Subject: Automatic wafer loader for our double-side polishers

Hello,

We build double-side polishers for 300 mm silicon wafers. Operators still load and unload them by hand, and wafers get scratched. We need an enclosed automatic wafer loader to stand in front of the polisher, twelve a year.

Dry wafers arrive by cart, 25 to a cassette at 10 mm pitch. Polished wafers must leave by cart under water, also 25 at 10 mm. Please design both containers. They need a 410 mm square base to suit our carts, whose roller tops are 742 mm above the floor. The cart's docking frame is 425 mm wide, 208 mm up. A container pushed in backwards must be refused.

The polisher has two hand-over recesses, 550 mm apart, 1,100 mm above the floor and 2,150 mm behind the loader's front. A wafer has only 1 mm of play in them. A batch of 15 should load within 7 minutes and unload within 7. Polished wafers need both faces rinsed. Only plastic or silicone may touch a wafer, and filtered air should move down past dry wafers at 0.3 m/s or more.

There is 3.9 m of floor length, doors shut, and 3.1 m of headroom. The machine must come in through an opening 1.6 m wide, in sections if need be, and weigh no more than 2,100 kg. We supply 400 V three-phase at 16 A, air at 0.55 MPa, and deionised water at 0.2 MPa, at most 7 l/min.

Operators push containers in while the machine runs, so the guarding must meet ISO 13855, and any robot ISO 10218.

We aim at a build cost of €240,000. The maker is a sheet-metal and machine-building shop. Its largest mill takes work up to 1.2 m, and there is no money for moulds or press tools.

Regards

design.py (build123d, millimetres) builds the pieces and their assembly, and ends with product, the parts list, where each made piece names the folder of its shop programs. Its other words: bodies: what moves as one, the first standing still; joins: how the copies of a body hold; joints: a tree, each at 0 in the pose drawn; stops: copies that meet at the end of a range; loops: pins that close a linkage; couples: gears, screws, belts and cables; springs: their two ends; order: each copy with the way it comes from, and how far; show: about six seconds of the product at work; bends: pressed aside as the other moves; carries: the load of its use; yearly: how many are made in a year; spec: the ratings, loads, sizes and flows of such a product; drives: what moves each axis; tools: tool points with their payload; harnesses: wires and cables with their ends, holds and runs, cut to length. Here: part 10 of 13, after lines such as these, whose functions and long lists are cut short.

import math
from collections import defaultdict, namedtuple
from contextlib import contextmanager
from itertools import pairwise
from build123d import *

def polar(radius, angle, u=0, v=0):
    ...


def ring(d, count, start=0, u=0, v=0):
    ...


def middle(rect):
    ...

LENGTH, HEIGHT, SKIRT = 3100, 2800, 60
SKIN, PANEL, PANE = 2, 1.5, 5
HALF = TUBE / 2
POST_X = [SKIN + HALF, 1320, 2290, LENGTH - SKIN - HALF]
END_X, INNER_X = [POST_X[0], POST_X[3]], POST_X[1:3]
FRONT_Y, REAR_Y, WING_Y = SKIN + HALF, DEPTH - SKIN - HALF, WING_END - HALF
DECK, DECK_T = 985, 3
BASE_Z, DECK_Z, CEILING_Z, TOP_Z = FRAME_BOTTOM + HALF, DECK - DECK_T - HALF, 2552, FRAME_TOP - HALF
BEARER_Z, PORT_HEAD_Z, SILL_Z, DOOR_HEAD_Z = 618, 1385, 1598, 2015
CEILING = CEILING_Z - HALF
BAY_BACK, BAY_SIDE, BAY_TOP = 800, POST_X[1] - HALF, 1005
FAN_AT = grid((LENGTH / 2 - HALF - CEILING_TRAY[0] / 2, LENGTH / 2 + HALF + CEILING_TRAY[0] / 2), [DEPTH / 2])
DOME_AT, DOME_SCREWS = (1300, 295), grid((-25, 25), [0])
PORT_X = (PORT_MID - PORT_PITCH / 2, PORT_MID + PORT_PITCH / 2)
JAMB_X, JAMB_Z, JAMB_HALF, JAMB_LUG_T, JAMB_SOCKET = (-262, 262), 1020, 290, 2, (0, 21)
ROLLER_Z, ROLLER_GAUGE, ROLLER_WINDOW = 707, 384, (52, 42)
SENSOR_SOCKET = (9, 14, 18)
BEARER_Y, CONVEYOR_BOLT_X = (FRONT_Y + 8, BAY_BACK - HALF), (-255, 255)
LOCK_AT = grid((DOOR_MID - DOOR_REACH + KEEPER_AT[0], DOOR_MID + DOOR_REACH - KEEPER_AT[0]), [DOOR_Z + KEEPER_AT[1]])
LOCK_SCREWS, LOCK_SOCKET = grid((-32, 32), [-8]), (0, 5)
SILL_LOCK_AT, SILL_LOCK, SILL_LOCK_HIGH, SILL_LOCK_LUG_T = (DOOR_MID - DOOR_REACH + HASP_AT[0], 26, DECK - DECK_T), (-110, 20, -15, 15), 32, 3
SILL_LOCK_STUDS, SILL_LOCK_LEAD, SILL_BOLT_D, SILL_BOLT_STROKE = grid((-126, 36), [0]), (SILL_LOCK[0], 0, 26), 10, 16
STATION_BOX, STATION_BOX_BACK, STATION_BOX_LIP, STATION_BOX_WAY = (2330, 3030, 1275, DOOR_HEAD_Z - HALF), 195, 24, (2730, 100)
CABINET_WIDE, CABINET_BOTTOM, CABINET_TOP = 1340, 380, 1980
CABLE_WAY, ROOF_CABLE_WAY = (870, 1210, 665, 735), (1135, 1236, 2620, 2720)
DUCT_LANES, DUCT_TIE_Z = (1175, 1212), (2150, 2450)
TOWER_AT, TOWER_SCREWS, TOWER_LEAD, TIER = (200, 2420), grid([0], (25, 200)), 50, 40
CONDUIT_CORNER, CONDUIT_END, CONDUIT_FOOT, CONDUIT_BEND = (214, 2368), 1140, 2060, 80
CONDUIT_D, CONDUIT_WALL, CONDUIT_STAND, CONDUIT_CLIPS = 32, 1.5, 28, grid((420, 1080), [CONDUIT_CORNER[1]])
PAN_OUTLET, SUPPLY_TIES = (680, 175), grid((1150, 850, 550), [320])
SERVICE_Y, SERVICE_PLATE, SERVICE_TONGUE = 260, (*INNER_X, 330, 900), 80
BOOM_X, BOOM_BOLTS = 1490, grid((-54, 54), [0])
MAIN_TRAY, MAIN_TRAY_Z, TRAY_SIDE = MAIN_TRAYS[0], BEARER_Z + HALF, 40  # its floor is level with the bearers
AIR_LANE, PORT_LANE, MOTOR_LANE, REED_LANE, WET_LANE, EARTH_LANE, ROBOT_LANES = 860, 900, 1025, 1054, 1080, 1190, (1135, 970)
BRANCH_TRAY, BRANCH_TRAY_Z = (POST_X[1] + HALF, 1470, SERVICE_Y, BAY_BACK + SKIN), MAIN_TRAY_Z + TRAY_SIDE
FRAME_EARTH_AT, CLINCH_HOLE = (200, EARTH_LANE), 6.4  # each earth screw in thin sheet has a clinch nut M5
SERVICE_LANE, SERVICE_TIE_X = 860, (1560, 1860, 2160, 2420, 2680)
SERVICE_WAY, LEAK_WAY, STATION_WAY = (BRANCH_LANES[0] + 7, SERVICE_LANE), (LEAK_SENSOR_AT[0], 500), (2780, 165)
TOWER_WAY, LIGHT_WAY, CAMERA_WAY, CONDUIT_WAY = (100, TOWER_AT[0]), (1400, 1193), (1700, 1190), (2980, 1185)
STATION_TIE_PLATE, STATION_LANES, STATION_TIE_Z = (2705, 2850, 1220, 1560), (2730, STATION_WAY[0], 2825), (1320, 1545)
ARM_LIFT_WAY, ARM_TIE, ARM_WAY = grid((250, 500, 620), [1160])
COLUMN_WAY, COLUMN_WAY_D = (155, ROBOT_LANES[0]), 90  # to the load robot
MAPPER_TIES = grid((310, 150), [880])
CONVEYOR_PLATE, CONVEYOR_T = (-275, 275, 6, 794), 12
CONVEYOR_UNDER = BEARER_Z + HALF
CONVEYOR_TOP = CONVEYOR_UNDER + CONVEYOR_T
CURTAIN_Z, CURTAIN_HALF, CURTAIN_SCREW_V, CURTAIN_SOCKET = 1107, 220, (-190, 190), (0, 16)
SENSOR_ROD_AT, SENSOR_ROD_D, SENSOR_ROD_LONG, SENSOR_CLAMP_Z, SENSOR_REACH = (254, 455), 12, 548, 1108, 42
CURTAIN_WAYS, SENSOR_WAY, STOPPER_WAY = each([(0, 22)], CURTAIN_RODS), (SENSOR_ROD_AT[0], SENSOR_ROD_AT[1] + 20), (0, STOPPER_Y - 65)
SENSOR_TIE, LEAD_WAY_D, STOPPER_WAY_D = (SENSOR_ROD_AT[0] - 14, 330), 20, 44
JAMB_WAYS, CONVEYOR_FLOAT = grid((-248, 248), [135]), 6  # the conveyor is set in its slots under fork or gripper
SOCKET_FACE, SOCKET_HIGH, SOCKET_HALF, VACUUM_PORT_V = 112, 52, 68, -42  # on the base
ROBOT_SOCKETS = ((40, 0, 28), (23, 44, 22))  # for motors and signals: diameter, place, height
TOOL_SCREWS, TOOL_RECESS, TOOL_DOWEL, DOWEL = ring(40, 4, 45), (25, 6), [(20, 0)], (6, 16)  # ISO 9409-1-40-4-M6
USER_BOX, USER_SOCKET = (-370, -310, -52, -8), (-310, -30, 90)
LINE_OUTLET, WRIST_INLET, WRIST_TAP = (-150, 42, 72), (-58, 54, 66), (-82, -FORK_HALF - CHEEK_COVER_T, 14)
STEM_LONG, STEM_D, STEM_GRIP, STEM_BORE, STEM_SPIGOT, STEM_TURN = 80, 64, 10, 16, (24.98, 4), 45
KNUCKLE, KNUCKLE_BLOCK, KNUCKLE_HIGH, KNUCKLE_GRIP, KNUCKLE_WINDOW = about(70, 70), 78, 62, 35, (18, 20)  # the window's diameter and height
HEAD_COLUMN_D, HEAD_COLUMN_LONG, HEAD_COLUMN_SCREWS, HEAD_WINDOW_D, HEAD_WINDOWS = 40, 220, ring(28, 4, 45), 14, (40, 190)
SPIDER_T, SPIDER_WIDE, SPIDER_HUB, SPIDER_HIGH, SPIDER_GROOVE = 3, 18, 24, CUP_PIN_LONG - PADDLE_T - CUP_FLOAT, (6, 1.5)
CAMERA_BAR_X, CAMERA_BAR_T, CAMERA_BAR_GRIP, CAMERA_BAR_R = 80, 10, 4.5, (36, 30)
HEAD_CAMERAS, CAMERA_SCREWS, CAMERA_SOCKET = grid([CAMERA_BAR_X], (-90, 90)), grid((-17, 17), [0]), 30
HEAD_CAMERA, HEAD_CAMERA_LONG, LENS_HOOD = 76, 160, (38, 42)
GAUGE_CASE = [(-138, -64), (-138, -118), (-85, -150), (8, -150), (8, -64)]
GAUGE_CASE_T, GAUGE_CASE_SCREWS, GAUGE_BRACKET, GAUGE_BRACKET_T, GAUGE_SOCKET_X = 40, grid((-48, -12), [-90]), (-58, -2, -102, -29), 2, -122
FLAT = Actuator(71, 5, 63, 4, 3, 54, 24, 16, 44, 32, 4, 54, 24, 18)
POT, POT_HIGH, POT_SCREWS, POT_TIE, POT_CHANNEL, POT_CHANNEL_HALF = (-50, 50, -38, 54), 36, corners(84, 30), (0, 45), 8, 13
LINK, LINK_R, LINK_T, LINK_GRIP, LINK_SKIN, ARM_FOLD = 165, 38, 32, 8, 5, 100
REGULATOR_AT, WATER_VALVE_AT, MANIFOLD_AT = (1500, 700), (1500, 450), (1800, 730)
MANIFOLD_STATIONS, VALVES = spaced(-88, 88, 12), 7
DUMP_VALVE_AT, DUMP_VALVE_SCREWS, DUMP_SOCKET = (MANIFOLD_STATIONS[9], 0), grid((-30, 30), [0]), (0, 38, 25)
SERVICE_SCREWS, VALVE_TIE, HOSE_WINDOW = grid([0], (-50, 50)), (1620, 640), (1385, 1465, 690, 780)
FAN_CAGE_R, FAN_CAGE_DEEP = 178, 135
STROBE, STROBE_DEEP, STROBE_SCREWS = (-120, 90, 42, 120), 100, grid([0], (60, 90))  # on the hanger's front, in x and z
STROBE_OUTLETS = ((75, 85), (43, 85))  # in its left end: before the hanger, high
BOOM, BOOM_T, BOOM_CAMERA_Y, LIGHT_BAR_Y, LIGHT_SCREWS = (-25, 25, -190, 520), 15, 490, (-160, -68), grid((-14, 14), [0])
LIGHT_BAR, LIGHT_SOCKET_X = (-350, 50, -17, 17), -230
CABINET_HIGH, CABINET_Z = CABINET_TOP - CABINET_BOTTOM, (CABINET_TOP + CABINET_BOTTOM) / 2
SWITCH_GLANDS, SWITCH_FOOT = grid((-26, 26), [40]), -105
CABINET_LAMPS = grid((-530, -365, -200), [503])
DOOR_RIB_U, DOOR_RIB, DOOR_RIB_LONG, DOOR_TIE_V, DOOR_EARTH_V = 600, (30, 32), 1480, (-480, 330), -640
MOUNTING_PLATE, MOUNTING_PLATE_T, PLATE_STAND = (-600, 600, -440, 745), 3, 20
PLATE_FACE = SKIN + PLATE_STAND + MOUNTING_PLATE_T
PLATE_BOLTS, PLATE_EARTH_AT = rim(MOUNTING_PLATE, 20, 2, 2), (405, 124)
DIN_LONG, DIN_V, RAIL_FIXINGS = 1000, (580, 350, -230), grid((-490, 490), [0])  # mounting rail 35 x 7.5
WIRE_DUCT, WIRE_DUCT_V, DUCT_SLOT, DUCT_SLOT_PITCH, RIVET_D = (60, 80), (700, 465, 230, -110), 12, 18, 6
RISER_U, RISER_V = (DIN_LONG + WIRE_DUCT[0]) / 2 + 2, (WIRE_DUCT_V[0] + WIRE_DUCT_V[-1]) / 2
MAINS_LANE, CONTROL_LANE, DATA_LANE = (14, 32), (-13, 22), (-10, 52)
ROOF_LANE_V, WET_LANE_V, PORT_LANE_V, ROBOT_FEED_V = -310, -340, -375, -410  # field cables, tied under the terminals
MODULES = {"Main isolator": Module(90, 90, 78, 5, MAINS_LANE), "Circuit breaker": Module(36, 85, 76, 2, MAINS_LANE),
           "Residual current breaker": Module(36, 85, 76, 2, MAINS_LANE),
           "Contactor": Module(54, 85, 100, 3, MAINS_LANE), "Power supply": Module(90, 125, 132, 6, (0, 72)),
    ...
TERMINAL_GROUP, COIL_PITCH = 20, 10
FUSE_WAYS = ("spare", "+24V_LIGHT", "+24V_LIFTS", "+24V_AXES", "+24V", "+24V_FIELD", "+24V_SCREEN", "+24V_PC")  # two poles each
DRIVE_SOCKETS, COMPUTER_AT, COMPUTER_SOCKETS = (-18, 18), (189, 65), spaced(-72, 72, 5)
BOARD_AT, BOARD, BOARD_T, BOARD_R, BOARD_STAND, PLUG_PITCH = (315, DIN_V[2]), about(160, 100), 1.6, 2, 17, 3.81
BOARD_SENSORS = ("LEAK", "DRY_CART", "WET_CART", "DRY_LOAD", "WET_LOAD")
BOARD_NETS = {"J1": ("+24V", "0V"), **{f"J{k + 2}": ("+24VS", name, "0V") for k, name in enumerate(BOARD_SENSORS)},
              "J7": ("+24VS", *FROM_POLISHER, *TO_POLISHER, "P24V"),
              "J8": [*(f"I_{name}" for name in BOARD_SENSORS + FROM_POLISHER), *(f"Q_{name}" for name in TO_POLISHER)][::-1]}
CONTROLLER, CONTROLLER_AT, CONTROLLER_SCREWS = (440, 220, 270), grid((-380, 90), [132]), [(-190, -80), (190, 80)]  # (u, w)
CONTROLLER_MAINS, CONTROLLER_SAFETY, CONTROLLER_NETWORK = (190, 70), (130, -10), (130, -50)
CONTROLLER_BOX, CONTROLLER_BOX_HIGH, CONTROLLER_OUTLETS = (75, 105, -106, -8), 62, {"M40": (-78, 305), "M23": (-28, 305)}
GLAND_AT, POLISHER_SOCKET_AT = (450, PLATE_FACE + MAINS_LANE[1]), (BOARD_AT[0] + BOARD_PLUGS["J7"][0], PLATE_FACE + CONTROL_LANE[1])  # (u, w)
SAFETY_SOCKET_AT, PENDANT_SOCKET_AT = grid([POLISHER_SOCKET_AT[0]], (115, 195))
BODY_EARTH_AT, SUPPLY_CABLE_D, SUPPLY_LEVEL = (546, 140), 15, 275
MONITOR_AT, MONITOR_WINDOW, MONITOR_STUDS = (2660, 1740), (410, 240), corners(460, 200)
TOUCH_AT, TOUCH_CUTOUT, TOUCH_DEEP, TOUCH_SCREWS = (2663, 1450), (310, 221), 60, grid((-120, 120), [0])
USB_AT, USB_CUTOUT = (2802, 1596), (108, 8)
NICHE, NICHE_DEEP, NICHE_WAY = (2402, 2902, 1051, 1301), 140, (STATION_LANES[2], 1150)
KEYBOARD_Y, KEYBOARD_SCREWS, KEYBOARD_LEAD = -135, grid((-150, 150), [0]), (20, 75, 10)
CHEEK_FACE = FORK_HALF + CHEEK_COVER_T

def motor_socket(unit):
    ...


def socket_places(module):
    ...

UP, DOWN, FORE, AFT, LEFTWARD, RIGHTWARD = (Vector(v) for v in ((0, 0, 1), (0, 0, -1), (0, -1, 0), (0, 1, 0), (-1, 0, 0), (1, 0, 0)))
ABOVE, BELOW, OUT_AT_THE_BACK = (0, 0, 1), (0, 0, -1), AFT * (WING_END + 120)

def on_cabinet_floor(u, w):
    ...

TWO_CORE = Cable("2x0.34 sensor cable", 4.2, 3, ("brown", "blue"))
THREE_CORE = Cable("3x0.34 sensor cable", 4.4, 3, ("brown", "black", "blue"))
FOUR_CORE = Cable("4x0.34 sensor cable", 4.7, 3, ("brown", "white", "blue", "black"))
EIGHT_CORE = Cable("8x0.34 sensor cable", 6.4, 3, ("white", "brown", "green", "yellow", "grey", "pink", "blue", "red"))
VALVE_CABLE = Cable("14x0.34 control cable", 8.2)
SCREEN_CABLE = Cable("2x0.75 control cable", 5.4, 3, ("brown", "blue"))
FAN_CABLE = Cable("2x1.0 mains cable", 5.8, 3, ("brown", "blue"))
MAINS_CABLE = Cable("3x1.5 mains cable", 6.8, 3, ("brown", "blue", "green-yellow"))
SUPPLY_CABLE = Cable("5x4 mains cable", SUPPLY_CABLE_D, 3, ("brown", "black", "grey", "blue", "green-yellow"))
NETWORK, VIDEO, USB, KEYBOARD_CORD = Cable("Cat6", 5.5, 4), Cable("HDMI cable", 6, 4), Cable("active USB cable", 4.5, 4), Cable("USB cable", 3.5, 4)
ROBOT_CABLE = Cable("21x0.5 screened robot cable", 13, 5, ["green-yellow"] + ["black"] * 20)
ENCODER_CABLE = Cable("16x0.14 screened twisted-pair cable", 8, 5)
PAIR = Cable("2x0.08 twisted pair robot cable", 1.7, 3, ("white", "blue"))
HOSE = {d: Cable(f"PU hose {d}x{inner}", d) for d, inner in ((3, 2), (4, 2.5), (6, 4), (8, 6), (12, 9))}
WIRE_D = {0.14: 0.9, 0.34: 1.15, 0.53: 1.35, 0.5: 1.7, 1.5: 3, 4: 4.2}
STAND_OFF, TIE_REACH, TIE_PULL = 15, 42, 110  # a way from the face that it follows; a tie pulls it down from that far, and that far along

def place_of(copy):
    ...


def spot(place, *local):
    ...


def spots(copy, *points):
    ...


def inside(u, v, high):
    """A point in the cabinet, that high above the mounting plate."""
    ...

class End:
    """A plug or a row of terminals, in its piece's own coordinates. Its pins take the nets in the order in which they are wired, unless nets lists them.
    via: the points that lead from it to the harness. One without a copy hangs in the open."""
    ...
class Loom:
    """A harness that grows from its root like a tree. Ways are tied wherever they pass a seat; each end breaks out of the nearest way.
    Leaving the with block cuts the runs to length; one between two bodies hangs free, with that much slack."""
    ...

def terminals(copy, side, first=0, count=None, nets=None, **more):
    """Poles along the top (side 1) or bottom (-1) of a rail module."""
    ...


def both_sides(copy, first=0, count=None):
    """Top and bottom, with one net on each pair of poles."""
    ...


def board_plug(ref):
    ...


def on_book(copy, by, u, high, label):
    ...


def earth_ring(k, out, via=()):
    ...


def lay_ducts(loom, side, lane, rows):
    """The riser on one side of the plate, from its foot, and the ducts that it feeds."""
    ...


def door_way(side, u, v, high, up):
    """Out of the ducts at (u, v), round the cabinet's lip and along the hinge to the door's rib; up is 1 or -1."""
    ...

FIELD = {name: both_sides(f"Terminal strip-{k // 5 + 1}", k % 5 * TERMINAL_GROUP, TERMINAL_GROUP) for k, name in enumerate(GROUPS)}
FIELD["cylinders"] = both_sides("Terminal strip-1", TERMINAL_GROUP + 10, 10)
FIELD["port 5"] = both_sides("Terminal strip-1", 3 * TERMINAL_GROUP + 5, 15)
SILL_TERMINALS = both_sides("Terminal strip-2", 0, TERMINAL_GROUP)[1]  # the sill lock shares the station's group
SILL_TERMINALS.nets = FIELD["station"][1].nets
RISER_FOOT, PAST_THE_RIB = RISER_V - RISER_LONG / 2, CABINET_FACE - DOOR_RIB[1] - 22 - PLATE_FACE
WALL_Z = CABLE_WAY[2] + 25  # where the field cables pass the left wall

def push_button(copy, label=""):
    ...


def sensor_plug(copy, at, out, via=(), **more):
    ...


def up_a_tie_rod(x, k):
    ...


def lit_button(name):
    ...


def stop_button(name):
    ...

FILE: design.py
# ---- Field cables
def wire_port_bay():
    behind, under, rail = FRONT_Y + HALF + STAND_OFF, BEARER_Y[0] + HALF + STAND_OFF, CONVEYOR_UNDER + STAND_OFF
    inner, lane = END_X[0] + HALF + STAND_OFF, CABINET_WIDE / 2 - PORT_LANE
    groups = [FIELD[f"port {k}"][1] for k in (1, 2, 3, 4, 5)]

    def past_the_base(x, y):
        return [Vector(x + CONVEYOR_PLATE[0] - 10, y, z) for z in (CONVEYOR_TOP + 10, BEARER_Z)]

    def through_the_base(x):
        return [Vector(x + CURTAIN_WAYS[0][0], CURTAIN_WAYS[0][1] + 5, z) for z in (CONVEYOR_TOP + 20, BEARER_Z)]

    with Loom("Port bay", (0, PORT_LANE, WALL_Z), breakout=30) as loom:
        loom.way(inside(lane, WALL_Z - CABINET_Z, 30), inside(lane, PORT_LANE_V, STAND_OFF), inside(BOARD_AT[0], PORT_LANE_V, STAND_OFF))
        loom.way((END_X[0], PORT_LANE, WALL_Z), (END_X[0], BAY_BACK + 20, rail), (END_X[0], 130, rail), (inner, 80, 740), (inner, FRONT_Y, 800),
                 (inner, FRONT_Y, 1230), (inner, behind, 1300), (inner, behind, PORT_HEAD_Z), (POST_X[1], behind, PORT_HEAD_Z),
                 (POST_X[1], behind, DOOR_HEAD_Z), (LOCK_AT[1][0], behind, DOOR_HEAD_Z))
        for node in loom.nodes:
            if abs(node.at.Y - BAY_BACK) < 1:  # the gap beside the bay's back wall holds the bundle, and has no room for a tie
                node.seat = None
        loom.branch((END_X[0], 380, rail), (inner + 5, 290, rail), (inner + 5, 190, BEARER_Z), (inner + 5, under, BEARER_Z), (BAY_SIDE - 50, under, BEARER_Z))
        for k, (port, x) in enumerate(zip(("DRY", "WET"), PORT_X), 1):
            for colour, use in (("Amber", "RELEASE"), ("Green", "LOAD_GO"), ("Red", "CANCEL")):
                loom.cable(FOUR_CORE, groups[k - 1], push_button(f"{colour} port button-{k}"), lit_button(f"{port}_{use}"))
            for bar, (u, v), nets in zip((2 * k - 1, 2 * k), CURTAIN_WAYS, ("+24V_FIELD - 0V -", f"+24V_FIELD S_{port}_CURTAIN_A 0V S_{port}_CURTAIN_B")):
                loom.cable(FOUR_CORE, groups[k - 1], End(f"Light curtain-{bar}", "M12 4", (*CURTAIN_SOCKET, -CURTAIN_HALF), BELOW,
                                                         via=[(x + u, v, BEARER_Z)], keyed="label"), nets)
            for bar, (u, v), jamb, nets in zip((2 * k - 1, 2 * k), JAMB_WAYS, JAMB_X, ("+24V_FIELD - 0V -", f"+24V_FIELD S_{port}_JAMB_A 0V S_{port}_JAMB_B")):
                along_the_base = [(x + jamb, JAMB_SOCKET[1], CONVEYOR_TOP + 8), (x + jamb + math.copysign(6, jamb), 60, CONVEYOR_TOP + 8), (x + u, 85, CONVEYOR_TOP + 20),
                                  (x + u, v, CONVEYOR_TOP + 20), (x + u, v, BEARER_Z)]
                loom.cable(FOUR_CORE, groups[4], End(f"Jamb curtain-{bar}", "M12 4", (*JAMB_SOCKET, -JAMB_HALF), BELOW, via=along_the_base, keyed="label",
                                                     after=f"Jamb curtain-{bar}"), nets)
            home = sensor_plug(f"Load sensor-{2 * k}", SENSOR_SOCKET, DOWN, after=f"Load sensor-{2 * k}")
            home.via = [Vector(home.start.X, home.start.Y, CONVEYOR_TOP + 20), *through_the_base(x)]
            loom.cable(THREE_CORE, groups[2], home, f"+24V_FIELD I_{port}_HOME 0V")
            drop = [(x + 10, STOPPER_WAY[1], z) for z in (CONVEYOR_TOP + 28, BEARER_Z)]
            loom.cable(THREE_CORE, groups[2], End(f"Stopper cylinder-{k}", "lead", (10, -18, 28), FORE, via=drop), f"+24V_FIELD I_{port}_STOPPER_UP I_{port}_STOPPER_DOWN")
            loom.cable(TWO_CORE, groups[2], End(f"Cart latch-{k}", "screw", (-4, 0, 0), AFT, UP, pitch=2.5), f"+24V_FIELD I_{port}_LATCHED")
            rod, tie = x + SENSOR_WAY[0], x + SENSOR_TIE[0]
            down_the_rod = [(rod, SENSOR_WAY[1], SENSOR_CLAMP_Z - 90), (rod, SENSOR_WAY[1], BEARER_Z), (tie, SENSOR_TIE[1] + 80, BEARER_Z), (tie, under + 60, BEARER_Z)]
            for use, sensor in (("LOAD", sensor_plug(f"Load sensor-{2 * k - 1}", SENSOR_SOCKET, DOWN, down_the_rod)),
                                ("CART", sensor_plug(f"Photo sensor-{k}", (0, 0, 0), AFT))):
                loom.cable(THREE_CORE, board_plug(f"J{BOARD_SENSORS.index(f'{port}_{use}') + 2}"), sensor, f"+24VS {port}_{use} 0V")
        for k in (1, 2):
            beam = sensor_plug(f"Beam sensor-{k}", SENSOR_SOCKET, UP)
            top = beam.start + UP * 25
            beam.via = [top, top + LEFTWARD * 42, Vector(top.X - 42, top.Y, ROLLER_Z + 30), *past_the_base(PORT_X[1], top.Y)]
            loom.cable(THREE_CORE, groups[3], beam, f"+24V_FIELD I_BEAM_{k} 0V")
        mapper = End("Mapping sensor-1", "M8 4", SENSOR_SOCKET, DOWN, fitted_in_place=True)
        wall, level = BAY_BACK - SKIN - 4, MAPPER_TIES[0][1]
        mapper.via = [Vector(p) for p in (mapper.start + DOWN * 30, (mapper.start.X - 20, wall, level), (inner + 20, wall, level), (inner + 10, 650, rail + 70))]
        loom.cable(FOUR_CORE, groups[3], mapper, "+24V_FIELD I_WAFER_PROUD 0V I_WAFER_MAP")
        leak = sensor_plug("Leak sensor-1", SENSOR_SOCKET, UP)
        foot, top = up_a_tie_rod(PORT_X[1], 1)
        leak.via = [leak.start + UP * 20, foot + (-35, 0, 25), foot + UP * 45, top, top + (45, 0, 40), Vector(top.X + 45, under + 60, BEARER_Z - 20)]
        loom.cable(THREE_CORE, groups[4], leak, "+24V_FIELD I_LIFT_LEAK 0V")
        loom.cable(FOUR_CORE, groups[2], push_button("Emergency stop-2"), stop_button("PORT"))
        for k in (1, 2):
            loom.cable(EIGHT_CORE, groups[3], End(f"Guard lock-{k}", "M12 8", (*LOCK_SOCKET, 0), AFT), f"+24V_FIELD - 0V S_DOOR_{k}_A - - S_DOOR_{k}_B S_LOCK_{k}", 0.2)
        loom.branch(*((POST_X[1], behind, z) for z in (PORT_HEAD_Z, DECK + 100)))
        sill = [(x, SILL_LOCK_AT[1], DECK + 2) for x in (SILL_LOCK_AT[0] - 220, POST_X[1] + 100)] + [(POST_X[1] + 45, behind, DECK + 60)]
        loom.cable(THREE_CORE, SILL_TERMINALS, End("Sill lock-1", "lead", SILL_LOCK_LEAD, LEFTWARD, via=sill), "Q_SILL_BOLT I_SILL_BOLT 0V", 0.25)


def wire_wet_bay():
    face, lane = SERVICE_Y - DECK_T - STAND_OFF, CABINET_WIDE / 2 - WET_LANE
    x, tray, branch = SERVICE_WAY[0], MAIN_TRAY_Z + STAND_OFF, BRANCH_TRAY_Z + STAND_OFF
    valves, socket, ejectors, station = (FIELD[name][1] for name in ("valves", "socket", "ejectors", "station"))
    with Loom("Wet bay and station", (0, WET_LANE, WALL_Z), breakout=35) as loom:
        loom.way(inside(lane, WALL_Z - CABINET_Z, 30), inside(lane, WET_LANE_V, STAND_OFF), inside(BOARD_AT[0], WET_LANE_V, STAND_OFF))
        loom.way((70, WET_LANE, WALL_Z), (150, WET_LANE, tray), (x, WET_LANE, tray), (x, PORT_LANE, branch), (x, SERVICE_Y + 70, branch),
                 (x, SERVICE_Y + 70, SERVICE_LANE), (x, face - 40, SERVICE_LANE), (x + 130, face, SERVICE_LANE), (STATION_WAY[0] - 55, face, SERVICE_LANE),
                 (*STATION_WAY, SERVICE_LANE), (*STATION_WAY, MONITOR_AT[1] - 90))
        for node in loom.nodes:
            if node.seat and node.seat.copy == "Station tie plate-1":  # closed before the panel goes into its box
                node.words = {"after": "Reset button-1"}
        loom.branch(*((VALVE_TIE[0], face, z) for z in (SERVICE_LANE, WATER_VALVE_AT[1])))
        loom.cable(VALVE_CABLE, valves, End("Valve manifold-1", "D-sub 15", (-60, 40, 15), UP, RIGHTWARD), " ".join(f"Q_VALVE_{k + 1}" for k in range(VALVES)) + " 0V")
        loom.cable(EIGHT_CORE, valves, End("Dump valve-1", "M12 8", DUMP_SOCKET, UP), "+24V_FIELD I_AIR_PRESSURE 0V S_DUMP_A S_DUMP_B S_DUMP_VENTED_A S_DUMP_VENTED_B")
        loom.cable(TWO_CORE, valves, End("Water valve-1", "lead", (18, 0, 62), RIGHTWARD), "Q_WATER 0V", 0.2)
        loom.cable(VALVE_CABLE, ejectors, End("Vacuum ejectors-1", "D-sub 15", (-45, 0, 13), LEFTWARD, UP),
                   " ".join(f"Q_SUCK_{k} Q_BLOW_{k} I_VACUUM_{k}" for k in (1, 2, 3, 4)) + " +24V_FIELD 0V")
        over = [*spots("Leak sensor-2", (*SENSOR_SOCKET[:2], 75)), (*LEAK_WAY, DECK + 75), (*LEAK_WAY, branch + 60)]
        loom.cable(THREE_CORE, board_plug("J2"), sensor_plug("Leak sensor-2", SENSOR_SOCKET, UP, over), "+24VS LEAK 0V")
        loom.cable(MAINS_CABLE, socket, End("Service socket-1", "screw", (0, -9, -25), AFT, RIGHTWARD, "mains", pitch=6), "L_AUX N_AUX PE", 6)
        loom.cable(SCREEN_CABLE, ejectors, End("Monitor-1", "pluggable 3.81 2", (120, -90, -40), AFT, RIGHTWARD, "supply"), "+24V_SCREEN 0V", 1.1)
        loom.cable(SCREEN_CABLE, ejectors, End("Touch panel-1", "pluggable 3.81 2", (0, -85, -TOUCH_DEEP), AFT, RIGHTWARD, "supply"), "+24V_SCREEN 0V", 0.9)
        loom.cable(FOUR_CORE, station, push_button("Emergency stop-1"), stop_button("STATION"))
        loom.cable(FOUR_CORE, station, push_button("Start button-1"), lit_button("START"))
        loom.cable(FOUR_CORE, station, push_button("Reset button-1"), "+24V_FIELD Q_RESET_LAMP 0V S_RESET")
        loom.cable(TWO_CORE, station, push_button("Halt button-1"), "+24V_FIELD I_HALT")
        loom.cable(THREE_CORE, station, push_button("Key switch-1"), "+24V_FIELD S_TEACH S_AUTOMATIC")


def wire_roof():
    y, z, rail, riser = DUCT_LANES[0], middle(ROOF_CABLE_WAY)[1], CEILING_Z + HALF + STAND_OFF, 15 - RISER_U
    with Loom("Roof", inside(riser, WIRE_DUCT_V[0] + 30, 55), breakout=30) as loom:
        loom.way(inside(riser, RISER_FOOT, 55), duct="Riser duct-1")
        loom.onward(inside(riser - 65, ROOF_LANE_V, STAND_OFF), inside(-380, ROOF_LANE_V, STAND_OFF))
        loom.way((-80, y, CABINET_TOP + 20), (-35, y, DUCT_TIE_Z[0] - 60), (-35, y, z), (110, y, z), (150, REAR_Y, TOP_Z - HALF - STAND_OFF),
                 (FAN_AT[1][0], REAR_Y, TOP_Z - HALF - STAND_OFF))
        for k, (x, _) in enumerate(FAN_AT, 1):
            fan = End(f"Roof fan motor-{k}", "screw", (0, -FAN_CAGE_R, FAN_CAGE_DEEP - SKIN), AFT, RIGHTWARD, pitch=5)
            loom.cable(MAINS_CABLE, FIELD["fans"][1], fan, "L_AUX N_AUX PE", 0.8)
        along_the_rail = [(*TOWER_WAY, TOWER_AT[1] + TOWER_LEAD), (*TOWER_WAY, rail), (END_X[0], 300, rail), (END_X[0], 1000, rail), (60, y - 70, z)]
        loom.cable(EIGHT_CORE, FIELD["tower"][1], End("Signal tower-1", "M12 8", (0, 0, TOWER_LEAD), RIGHTWARD, via=along_the_rail, fitted_in_place=True),
                   "Q_TOWER_RED Q_TOWER_AMBER Q_TOWER_GREEN Q_TOWER_BLUE Q_BUZZER - 0V")
        light = sensor_plug("Light controller-1", (LIGHT_WAY[0] - BOOM_X, STROBE[3], STROBE_DEEP / 2), UP)
        loom.cable(THREE_CORE, FIELD["tower"][1], light, "+24V_LIGHT Q_LIGHT 0V", 1.3)  # the PLC's output only triggers it
    for k, (w, v) in enumerate(STROBE_OUTLETS, 1):  # the two bars flash in turn
        outlet, bar = sensor_plug("Light controller-1", (STROBE[0], v, w), LEFTWARD, label=f"outlet {k}"), sensor_plug(f"Light bar-{k}", (LIGHT_SOCKET_X, 0, 0), UP)
        with Loom(f"Light bar {k}", outlet.start + LEFTWARD * 25) as loom:
            loom.cable(TWO_CORE, loom.plug(loom.nodes[0], outlet), loom.plug(loom.way((bar.start.X, bar.start.Y, outlet.start.Z)), bar), f"LIGHT_{k}_24V LIGHT_{k}_0V", 0.5)


# ---- Mains: 400 V from the fab; each breaker takes one phase and the neutral
def wire_mains():
    across, high = MAINS_LANE
    isolator, feed = both_sides("Main isolator-1")
    with Loom("Supply", inside(GLAND_AT[0], ROBOT_FEED_V, high)) as loom:
        gland = spot(on_cabinet_floor(*GLAND_AT), 0, 0, -25)
        loom.way(gland).grip = "Supply gland-1"
        load, line = (End("Supply switch-1", "lead", (SWITCH_FOOT, *at), DOWN, label=label) for at, label in zip(SWITCH_GLANDS[::-1], ("load", "line")))
        (rear, level), *_, (front, _) = SUPPLY_TIES
        under = loom.onward((gland.X, gland.Y, SUPPLY_LEVEL), (gland.X, gland.Y + 110, SUPPLY_LEVEL), (-STAND_OFF, front - 60, level), (-STAND_OFF, rear + 60, level),
                            (load.start.X, load.start.Y, level))
        loom.cable(SUPPLY_CABLE, feed, loom.plug(under, load), "L1 L2 L3 N PE", 16)
    with Loom("Fab supply", line.start + DOWN * 100) as loom:
        fab = End("", "open", (line.start.X, line.start.Y, 0), UP, label="Fab floor")
        loom.cable(SUPPLY_CABLE, loom.plug(loom.nodes[0], line), loom.plug(loom.nodes[0], fab), "L1_FAB L2_FAB L3_FAB N_FAB PE", 16)
    with Loom("Mains", inside(RISER_U + across, RISER_FOOT - 20, high), slack=14, breakout=18) as loom:
        lay_ducts(loom, 1, MAINS_LANE, range(4))
        loom.way(inside(RISER_U + across, 40 - CABINET_HIGH / 2, high))
        earth_lane = CABINET_WIDE / 2 - EARTH_LANE
        loom.branch(*(inside(u, ROBOT_FEED_V, high) for u in (RISER_U + across, earth_lane)), inside(earth_lane, WALL_Z - CABINET_Z, high), (70, EARTH_LANE, WALL_Z),
                    (120, EARTH_LANE, MAIN_TRAY_Z + 3), (FRAME_EARTH_AT[0] - 35, EARTH_LANE, MAIN_TRAY_Z + 3))
        row = [*(f"Circuit breaker-{k}" for k in (1, 2, 3)), "Residual current breaker-1", "Circuit breaker-4"]
        # The breakers get their wires on the bench, before the ducts are snapped in beside them.
        lines, loads = ([terminals(breaker, side, after="Interface board-1") for breaker in row] for side in (1, -1))
        for phase, *breakers in (("L1", 0, 3), ("L2", 1, 4), ("L3", 2), ("N", 4, 3, 2, 1, 0)):
            loom.wires(phase, 4, 16, isolator, *(lines[k] for k in breakers))
        earths = (terminals("Earth terminals-1", -1, k, 1) for k in range(MODULES["Earth terminals"].poles))

        def earth(mm2, *ends):
            loom.wires("PE", mm2, 0, next(earths), *ends)

        earth(4, isolator)
        first, second = both_sides("Contactor-1"), both_sides("Contactor-2")
        for k, (name, amps) in enumerate((("LOAD", 8.7), ("UNLOAD", 8.7), ("DRIVES", 6.5))):
            loom.wires(f"L_{name}", 1.5, amps, loads[k], first[0])
            loom.wires(f"L_{name}", 1.5, amps, first[1], second[1])
            users = ([on_book(f"Servo drive-{n}", "pluggable 5.08 3", 0, high, "mains") for n in (4, 3, 2, 1)] if name == "DRIVES" else
                     [End(f"Robot controller-{k + 1}", "M12 power 3", (*CONTROLLER_MAINS, CONTROLLER[2]), UP, label="mains")])
            loom.wires(f"L_{name}", 1.5, amps, second[0], *users)
            loom.wires(f"N_{name}", 1.5, amps, loads[k], *users)
            earth(1.5, *users)
        outlets, supply = [FIELD["socket"][0], FIELD["fans"][0]], terminals("Power supply-1", -1, 0, 3)
        for outlet, amps in zip(outlets, (6, 2)):
            loom.wires("L_AUX N_AUX", 1.5, amps, loads[3], outlet)
            earth(1.5, outlet)
        loom.wires("L_DC N_DC", 1.5, 2.4, loads[4], supply)
        earth(1.5, supply)
        earth(4, earth_ring(1, FORE, [inside(PLATE_EARTH_AT[0] + 60, PLATE_EARTH_AT[1], high)]))
        earth(4, earth_ring(2, RIGHTWARD))
        earth(4, earth_ring(3, LEFTWARD))
        for k, side in enumerate((1, -1), 1):
            loom.branch(*door_way(side, side * RISER_U + across, WIRE_DUCT_V[-1] + across, high, -1))
            fan = End(f"Vent grille-{k}", "lead", (side * 63, 0, -52), (side, 0, 0))
            loom.cable(FAN_CABLE, terminals("Terminal strip-1", 1, 6 + 5 * k, 2), fan, "L_AUX N_AUX")  # bridged to the roof fans' terminals
            earth(4, earth_ring(3 + k, UP))
    stud = End(f"Panel stud-{len(MONITOR_STUDS) + 1}", "ring M4", (0, 0, PANEL), DOWN, ABOVE)
    stud.start += AFT * (WIRE_D[1.5] / 2 + 0.3)
    socket = End("Service socket-1", "screw", (-13, 0, -25), AFT, UP, "earth")
    with Loom("Panel earth", stud.start + DOWN * 25) as loom:
        loom.wires("PE", 1.5, 0, loom.plug(loom.nodes[0], stud), loom.plug(loom.way(stud.start + DOWN * 45 + AFT * 50, socket.start + AFT * 26), socket))


# ---- Control at 24 V: the fuse module feeds controllers, drives, lights, field, screens and computer
def wire_control():
    with Loom("Control", inside(CONTROL_LANE[0] - RISER_U, RISER_FOOT - 20, CONTROL_LANE[1]), slack=14, breakout=18) as loom:
        lay_ducts(loom, -1, CONTROL_LANE, range(4))
        over = CONTROLLER_AT[0][1] - CONTROLLER_SAFETY[1] - PLATE_FACE
        loom.way(inside(CONTROL_LANE[0] - RISER_U, -200, CONTROL_LANE[1]), *(inside(u, MOUNTING_PLATE[2], over) for u in (-RISER_U, SAFETY_SOCKET_AT[0])),
                 inside(SAFETY_SOCKET_AT[0], 90 - CABINET_HIGH / 2, over))
        rib, lamps_v, behind = -DOOR_RIB_U - 12, CABINET_LAMPS[0][1], PAST_THE_RIB - 15
        loom.branch(*door_way(-1, -RISER_U, RISER_V - 19.5 * DUCT_SLOT_PITCH, CONTROL_LANE[1], 1), inside(rib, lamps_v, behind), inside(CABINET_LAMPS[-1][0], lamps_v, behind))
        ways = {net: terminals("Fuse module-1", -1, 2 * k, 2) for k, net in enumerate(FUSE_WAYS)}
        inputs, outputs = ([terminals(f"IO module-{k}", side) for k in (1, 2, 3)] for side in (1, -1))
        releases, guards = terminals("Safety relay-1", 1), terminals("Safety relay-1", -1)
        links, more_guards = terminals("Safety extension-1", 1), terminals("Safety extension-1", -1)
        drives = [on_book(f"Servo drive-{k}", "pluggable 3.81 4", 0, 70, "control") for k in (1, 2, 3, 4)]
        loom.wires("+24V_MAIN 0V", 4, 14, terminals("Power supply-1", 1, 3, 2), terminals("Fuse module-1", 1, 11, 2))
        loom.wires("+24V 0V", 0.5, 1.5, ways["+24V"], releases, terminals("PLC-1", 1, 0, 2), terminals("Network switch-1", 1, 0, 2), board_plug("J1"))
        loom.wires("+24V_LIFTS 0V", 0.5, 1.9, ways["+24V_LIFTS"], drives[0])
        loom.wires("+24V_AXES 0V", 0.5, 1.4, ways["+24V_AXES"], *drives[1:])
        loom.wires("+24V_LIGHT 0V", 0.5, 1.3, ways["+24V_LIGHT"], FIELD["tower"][0])
        loom.wires("+24V_PC 0V", 0.5, 2.5, ways["+24V_PC"], on_book("Vision computer-1", "pluggable 3.81 2", -90, CONTROL_LANE[1], "supply"))
        loom.wires("+24V_SCREEN 0V", 0.5, 2, ways["+24V_SCREEN"], FIELD["ejectors"][0])
        tops = [FIELD[name][0] for name in FIELD if name not in ("fans", "socket")]
        red, green, key = (push_button(copy) for copy in ("Red lamp-1", "Green lamp-1", "Key switch-2"))
        loom.wires("+24V_FIELD", 0.5, 3.4, ways["+24V_FIELD"], *inputs, *outputs, *(top for top in tops if "+24V_FIELD" in top.nets), key)
        loom.wires("0V", 0.5, 3.4, ways["+24V_FIELD"], *inputs, *outputs, *(top for top in tops if "0V" in top.nets and top is not FIELD["ejectors"][0]), red, green)
        for lamp, net in ((red, "Q_POWER_LAMP"), (green, "Q_RUN_LAMP"), (key, "I_CONTROL_ON")):
            lamp.pin(net)
        for end in (*tops, board_plug("J8"), red, green, key):
            for net in end.nets:
                if modules := {"I_": inputs, "Q_": outputs, "S_": [more_guards if "JAMB" in net or "DUMP" in net else guards]}.get(net[:2]):
                    loom.wires(net, 0.5, 0.05, end, next(module for module in modules if len(module.nets) < len(module.poles)))
        coils = [End(f"Contactor-{k}", "ferrule", (27, MODULES["Contactor"].high / 2, 62), UP, FORE, "coil", pitch=COIL_PITCH) for k in (1, 2)]
        loom.wires("S_COIL_1 S_MIRROR_OUT", 0.5, 0.15, releases, coils[0])
        loom.wires("S_COIL_2 S_MIRROR_BACK", 0.5, 0.15, releases, coils[1])
        loom.wires("S_MIRROR", 0.5, 0.01, *coils)
        loom.wires("0V", 0.5, 0.3, terminals("Power supply-1", 1, 1, 1), *coils)
        loom.wires("S_TORQUE_A S_TORQUE_B", 0.5, 0.1, releases, *drives)
        for k in (1, 2):
            controller = End(f"Robot controller-{k}", "M12 4", (*CONTROLLER_SAFETY, CONTROLLER[2]), UP, label="safety")
            loom.cable(FOUR_CORE, releases, controller, stop_button(f"ROBOT_{k}"))
        # Loader and polisher share one guarded space: two dry contacts each way carry the stop buttons and guards of one to the other.
        # A teach pendant's three-position enabling switch and stop button plug in beside them; in teach mode the arms move only while it is held, at 250 mm/s.
        for row, socket, circuits in ((links, "Polisher safety socket-1", ("LOADER", "POLISHER")), (more_guards, "Pendant socket-1", ("ENABLING", "PENDANT"))):
            loom.cable(EIGHT_CORE, row, End(socket, "solder", (0, 0, -12), UP, FORE, pitch=1.8), " ".join(map(stop_button, circuits)))
    handshake = board_plug("J7")
    with Loom("Polisher", handshake.start + DOWN * 60) as loom:
        loom.way(handshake.start + DOWN * 400)
        loom.wires(" ".join(BOARD_NETS["J7"]), 0.5, 0.02, handshake, End("Signal socket-1", "solder", (0, 0, -12), UP, FORE, pitch=1.8), colour="orange")


# ---- Network, drive bus, cameras, video and USB
def wire_data():
    across, high = DATA_LANE
    y, z, rail, behind = DUCT_LANES[1], middle(ROOF_CABLE_WAY)[1], CEILING_Z + HALF + STAND_OFF, FRONT_Y + HALF + STAND_OFF
    conduit, (corner_y, corner_z), cut = LENGTH - SKIN - CONDUIT_STAND, CONDUIT_CORNER, CONDUIT_BEND * (1 - math.tan(math.pi / 8))

    def ports(copy):
        module = MODULES[copy[:-2]]
        over, under = module.deep + 55, -module.high / 2 - 15
        return [End(copy, "RJ45", (u, 0, module.deep), ABOVE, FORE, f"port {k}", via=spots(copy, (u, 0, over), (u, under, over), (u, under, high)))
                for k, u in enumerate(socket_places(module), 1)]

    with Loom("Data", inside(across - RISER_U, WIRE_DUCT_V[2] + 40, high), breakout=32) as loom:
        loom.way(inside(across - RISER_U, WIRE_DUCT_V[0] + 30, high), duct="Riser duct-1")
        loom.onward((-PLATE_FACE - high, y, CABINET_TOP + 20), (-35, y, DUCT_TIE_Z[0] - 60), (-35, y, z), (90, y, z), (150, REAR_Y, rail),
                    (CONDUIT_WAY[0], REAR_Y, rail), (*CONDUIT_WAY, rail), (*CONDUIT_WAY, CEILING - 50), (conduit, CONDUIT_END + 50, corner_z))
        loom.onward((conduit, corner_y + cut, corner_z), (conduit, corner_y, corner_z - cut), (conduit, corner_y, DOOR_HEAD_Z), duct="Station conduit-1")
        loom.onward((conduit - 150, behind, DOOR_HEAD_Z), (STATION_BOX_WAY[0] + 75, behind, DOOR_HEAD_Z), (*STATION_BOX_WAY, DOOR_HEAD_Z + 20), (*STATION_BOX_WAY, STATION_BOX[3] - 30),
                    *((STATION_LANES[0], NICHE_DEEP - STAND_OFF, level) for level in (1900, STATION_TIE_Z[1] - 70)))
        over = CONTROLLER_AT[0][1] - CONTROLLER_NETWORK[1] - PLATE_FACE
        loom.way(inside(across - RISER_U, RISER_FOOT, high), duct="Riser duct-1")
        loom.onward(inside(across - RISER_U, -200, high), *(inside(u, MOUNTING_PLATE[2], over) for u in (-RISER_U, CONTROLLER_AT[1][0] + CONTROLLER_NETWORK[0])))
        loom.branch(*(inside(u, WIRE_DUCT_V[2] + across, high) for u in (across - RISER_U, -DIN_LONG / 2)), duct="Riser duct-1")
        loom.onward(inside(DIN_LONG / 2, WIRE_DUCT_V[2] + across, high), duct="Wire duct-3")
        switch, plc = ports("Network switch-1"), ports("PLC-1")
        video, usb, *computer = (on_book("Vision computer-1", by, u, high, f"socket {k}")
                                 for k, (by, u) in enumerate(zip(("HDMI", "USB-A", "RJ45", "RJ45", "RJ45"), COMPUTER_SOCKETS), 1))
        bus = [plc[0], *(on_book(f"Servo drive-{k}", "RJ45", u, high, label) for k in (1, 2, 3, 4) for u, label in zip(DRIVE_SOCKETS, ("bus in", "bus out")))]
        for a, b in zip(bus[::2], bus[1::2]):
            loom.cable(NETWORK, a, b)
        users = [plc[1], computer[0], *(End(f"Robot controller-{k}", "RJ45", (*CONTROLLER_NETWORK, CONTROLLER[2]), UP, FORE, "network") for k in (1, 2)),
                 End("Touch panel-1", "RJ45", (-60, 85, -TOUCH_DEEP), AFT, RIGHTWARD, "network"), End("Service socket-1", "RJ45", (0, 7, -25), AFT, RIGHTWARD, "network")]
        for port, user in zip(switch, users):
            loom.cable(NETWORK, port, user)
        loom.cable(NETWORK, computer[1], End("Dome camera-1", "RJ45", (0, 0, 0), UP, RIGHTWARD, via=[(*DOME_AT, rail), (LENGTH / 2, DOME_AT[1], rail)]))
        boom = [spot(place_of("Camera boom-1"), u, v, BOOM_T + w) for u, v, w in ((0, 400, CAMERA_SOCKET), (0, 90, CAMERA_SOCKET), (60, 20, CAMERA_SOCKET))]
        camera = End("Camera-1", "RJ45", (0, -14.5, CAMERA_SOCKET), FORE, RIGHTWARD, via=[*boom, (*CAMERA_WAY, boom[0].Z), (*CAMERA_WAY, rail)], fitted_in_place=True)
        loom.cable(NETWORK, computer[2], camera)
        loom.cable(VIDEO, video, End("Monitor-1", "HDMI", (0, -90, -40), AFT, RIGHTWARD, "video"))
        loom.cable(USB, usb, End("USB strip-1", "USB-A", (-20, 0, -22), AFT, RIGHTWARD, "computer"))
    grommet_at = Vector(NICHE_WAY[0], NICHE_DEEP + SKIN / 2, NICHE_WAY[1])
    with Loom("Keyboard", grommet_at + FORE * 60, slack=45) as loom:
        loom.way(grommet_at).grip = "Keyboard grommet-1"
        loom.onward(*((NICHE_WAY[0], NICHE_DEEP + 30, level) for level in (NICHE_WAY[1], USB_AT[1])))
        hub = End("USB strip-1", "USB-A", (NICHE_WAY[0] - USB_AT[0], 0, -22), AFT, RIGHTWARD, "keyboard")
        loom.cable(KEYBOARD_CORD, End("Keyboard-1", "lead", KEYBOARD_LEAD, AFT), hub)


# ---- Robots: each brings its own loom and air line, from the sockets in its base to the forearm and the tool flange
def phases(axis):
    return " ".join(f"{axis}_{phase}" for phase in "UVW")


def hose(name, d, a, b, *points):
    with Loom(name, points[0]) as loom:
        loom.cable(HOSE[d], loom.plug(loom.nodes[0], a), loom.plug(loom.way(*points[1:]), b))


def tongue(copy, unit):
    return spot(place_of(copy), 0, 0, 3 - unit.long)


def motor_plug(copy, unit, by, loop):
    """Its wires loop over to the tie on the actuator's tongue."""
    return End(copy, by, (*motor_socket(unit), -unit.long), BELOW, (1, 0, 0), fitted_in_place=True,
               via=spots(copy, (*motor_socket(unit), -unit.long - loop), (0, 0, -unit.long - loop)))


MOTOR_NETS = " ".join(["PE BRAKE_24V BRAKE_0V", *(phases(f"A{k}") for k in range(1, 7))])
ENCODER_NETS, CAMERA_NETS = "ENC_5V ENC_0V ENC_A ENC_B", [[f"CAM{k}_{pair}_P CAM{k}_{pair}_M" for pair in ("TX", "RX")] for k in (1, 2)]
VACUUM_NETS = "HEAD_24V HEAD_GRIPPED HEAD_0V HEAD_RELEASED"

def wire_robot(name, k):
    """A hose loop over the wrist joins the arm's air line to the wrist's; it leans away from the head's swing."""
    title, forearm, flange = name.capitalize(), f"Forearm-{k}", f"Tool flange-{k}"
    head = place_of(f"Head stem-{k}") * Rot(0, 0, -STEM_TURN)
    hose(f"{title} wrist loop", 6, End(forearm, "fitting", LINE_OUTLET, ABOVE, label="outlet"), End(forearm, "fitting", WRIST_INLET, ABOVE, label="inlet"),
         *spots(forearm, (-150, 46, 115), (-90, 75, 195), (-30, 90, 210), (5, 85, 160), (-58, 58, 100)))
    spider = End(f"Vacuum spider-{k}", "fitting", (0, 0, SPIDER_HIGH), ABOVE)
    window = STEM_LONG + (CAMERA_BAR_T + HEAD_WINDOWS[1] if name == "load" else KNUCKLE_WINDOW[1])
    hose(f"{title} head", 4, End(flange, "fitting", (0, 0, -TOOL_RECESS[1]), ABOVE), spider, spot(head, 0, 0, window), spot(head, 55, 0, window), spider.start + spider.out * 50)
    if name != "load":
        return ENCODER_NETS
    level, top = STEM_LONG + CAMERA_BAR_T + HEAD_WINDOWS[0], (GAUGE_CASE[0][1], GAUGE_CASE_T / 2)
    with Loom("Head cameras", spot(head, CAMERA_BAR_X - 30, 0, level)) as loom:
        cameras = [loom.plug(loom.nodes[0], End(f"Head camera-{n}", "RJ45", (0, -HEAD_CAMERA / 2, HEAD_WINDOWS[0]), (0, -1, 0), (1, 0, 0),
                                                via=[spot(head, CAMERA_BAR_X, 0, level)], fitted_in_place=True, keyed="label")) for n in (1, 2)]
        leads = loom.plug(loom.nodes[0], End(flange, "lead", (*polar(4.5, -STEM_TURN), -TOOL_RECESS[1]), ABOVE, label="slip ring", via=[spot(head, 4.5, 0, level)]))
        for camera, pairs in zip(cameras, CAMERA_NETS):
            for pair in pairs:
                loom.cable(PAIR, leads, camera, pair)
    beside = -CHEEK_FACE - GAUGE_BRACKET_T - GAUGE_CASE_T / 2
    hose("Vacuum sensor tap", 4, End(forearm, "fitting", WRIST_TAP, (0, -1, 0), label="tap"), End("Vacuum sensor-1", "fitting", (WRIST_TAP[0], *top), (0, 1, 0), label="port"),
         *spots(forearm, (WRIST_TAP[0], beside - 12, WRIST_TAP[2]), (WRIST_TAP[0], beside, -40)))
    with Loom("Vacuum sensor", spot(place_of(forearm), -235, *USER_SOCKET[1:])) as loom:
        socket = End(forearm, "M12 4", USER_SOCKET, (1, 0, 0), label="user socket")
        sensor = End("Vacuum sensor-1", "M12 4", (GAUGE_SOCKET_X, *top), (0, 1, 0))
        bend = loom.way(*spots(forearm, (-190, -44, 96), (-152, -74, 86), (-128, -96, 56), (GAUGE_SOCKET_X, beside, 15)))
        loom.cable(FOUR_CORE, loom.plug(loom.nodes[0], socket), loom.plug(bend, sensor, cover="conduit 16"), VACUUM_NETS)
    return " ".join([ENCODER_NETS, *sum(CAMERA_NETS, []), VACUUM_NETS])


def wire_robot_cables(name, k, signals):
    """From the controller up through the deck: for the load robot at once, and over the deck's rear edge; for the other along the main tray."""
    lane, controller, base = ROBOT_LANES[k - 1], f"Robot controller-{k}", f"Robot base-{k}"
    x, y, z = spot(place_of(base), SOCKET_FACE + 208, 0, SOCKET_HIGH)
    plugs = [End(controller, by, (CONTROLLER_BOX[0], *at), (-1, 0, 0), label=by) for by, at in CONTROLLER_OUTLETS.items()]
    with Loom(f"{name.capitalize()} robot cables", (0, lane, WALL_Z), breakout=85) as loom:
        fork = loom.way((-75, lane, WALL_Z)) if k == 1 else loom.way((-102, lane, WALL_Z), (-102, lane - 150, WALL_Z))
        if name == "load":
            loom.way((*COLUMN_WAY, WALL_Z), (*COLUMN_WAY, z), (COLUMN_WAY[0], y, z), (x - 20, y, z))
        else:
            loom.way((70, lane, WALL_Z), (150, lane, MAIN_TRAY_Z + STAND_OFF), (x - 110, lane, MAIN_TRAY_Z + STAND_OFF), (x, y, 790), (x, y, z))
        for plug, (_, v, high), cable, nets, amps in zip(plugs, ROBOT_SOCKETS, (ROBOT_CABLE, ENCODER_CABLE), (MOTOR_NETS, signals), (2.5, 0.1)):
            socket = End(base, plug.entry["by"], (SOCKET_FACE + high, v, SOCKET_HIGH), (1, 0, 0), label=plug.entry["by"])
            plug.via = [Vector(plug.start.X, lane, WALL_Z)] if k == 1 else [plug.start + AFT * 60, fork.at + FORE * 60]
            loom.cable(cable, loom.plug(fork, plug), socket, nets, amps)


# ---- Cassette arm: its loom ends in plugs under the deck
ARM_AXES = ("SHOULDER", "ELBOW", "WRIST")


def servo_nets(axis, brake=False):
    """The encoder takes its supply and sends its data on one screened pair."""
    return f"{phases(axis)} PE {axis}_ENC_P {axis}_ENC_M" + f" {axis}_BRAKE_24V {axis}_BRAKE_0V" * brake


def arm_plug(k, out, via=()):
    """One half of an inline pair, the arm's own if its wires leave upward: the plugs of the three axes, then the vacuum union."""
    name, other = f"Arm plug {k + 1}", "Cassette arm" if out == DOWN else "Motors" if k < 3 else "Cylinders"
    return End("", "Micro-Fit 2x3" if k < 3 else "fitting", (*ring(50, 4, 45, *ARM_WAY)[k], DECK - 110), out, RIGHTWARD, name, via=via, mates=f"{other}.{name}", keyed="label")


def wire_cassette_arm():
    cases, links, block = [f"Cassette arm actuator-{k}" for k in (1, 2, 3)], ("Arm link-1", "Arm link-2"), "Arm shoulder block-1"
    along_the_link = ((0, 0, LINK_T / 2), (50, 0, LINK_T / 2), (130, 0, -5), (LINK, 0, -5))
    with Loom("Cassette arm", (*ARM_WAY, DECK - 35)) as loom:
        ties = [loom.tie(loom.nodes[0], "Dry deck-1", (*ARM_WAY, DECK + 20), (ARM_TIE[0] + 30, ARM_TIE[1], DECK + 4), (*ARM_TIE, DECK + 4), cover="sleeve")]
        slack = spots(block, (0, POT[3] + 70, POT_CHANNEL / 2), (*POT_TIE, POT_CHANNEL / 2))
        ties.append(loom.tie(ties[0], block, (ARM_TIE[0] - 70, ARM_TIE[1], DECK + 4), *slack, cover="sleeve"))
        ties.append(loom.tie(ties[1], cases[0], *spots(block, (0, 0, POT_CHANNEL / 2)), tongue(cases[0], FLAT)))
        ties[2].words = {"after": block}
        ties.append(loom.tie(ties[2], cases[1], *spots(links[0], *along_the_link), tongue(cases[1], FLAT), cover="sleeve"))
        motors = [motor_plug(case, FLAT, "JST PHD 2x4", 10) for case in cases]
        motors[2].via = [motors[2].start + DOWN * 10, *spots(links[1], *along_the_link[2::-1])]
        for k, (axis, motor, tie) in enumerate(zip(ARM_AXES, motors, (*ties[2:], ties[3]))):
            plug, nets = loom.plug(loom.nodes[0], arm_plug(k, UP)), servo_nets(axis).split()
            loom.plug(tie, motor, **({"cover": "sleeve"} if k == 2 else {}))
            loom.wires(phases(axis), 0.14, 0.4, plug, motor, colour="black")
            loom.wires("PE", 0.14, 0, plug, motor)
            loom.cable(PAIR, plug, motor, " ".join(nets[4:]))
        hand = End("Arm hand-1", "fitting", (0, 0, 0), BELOW, via=spots(links[1], *along_the_link[::-1]), after=cases[2])
        loom.cable(HOSE[3], loom.plug(loom.nodes[0], arm_plug(3, UP)), loom.plug(ties[3], hand))
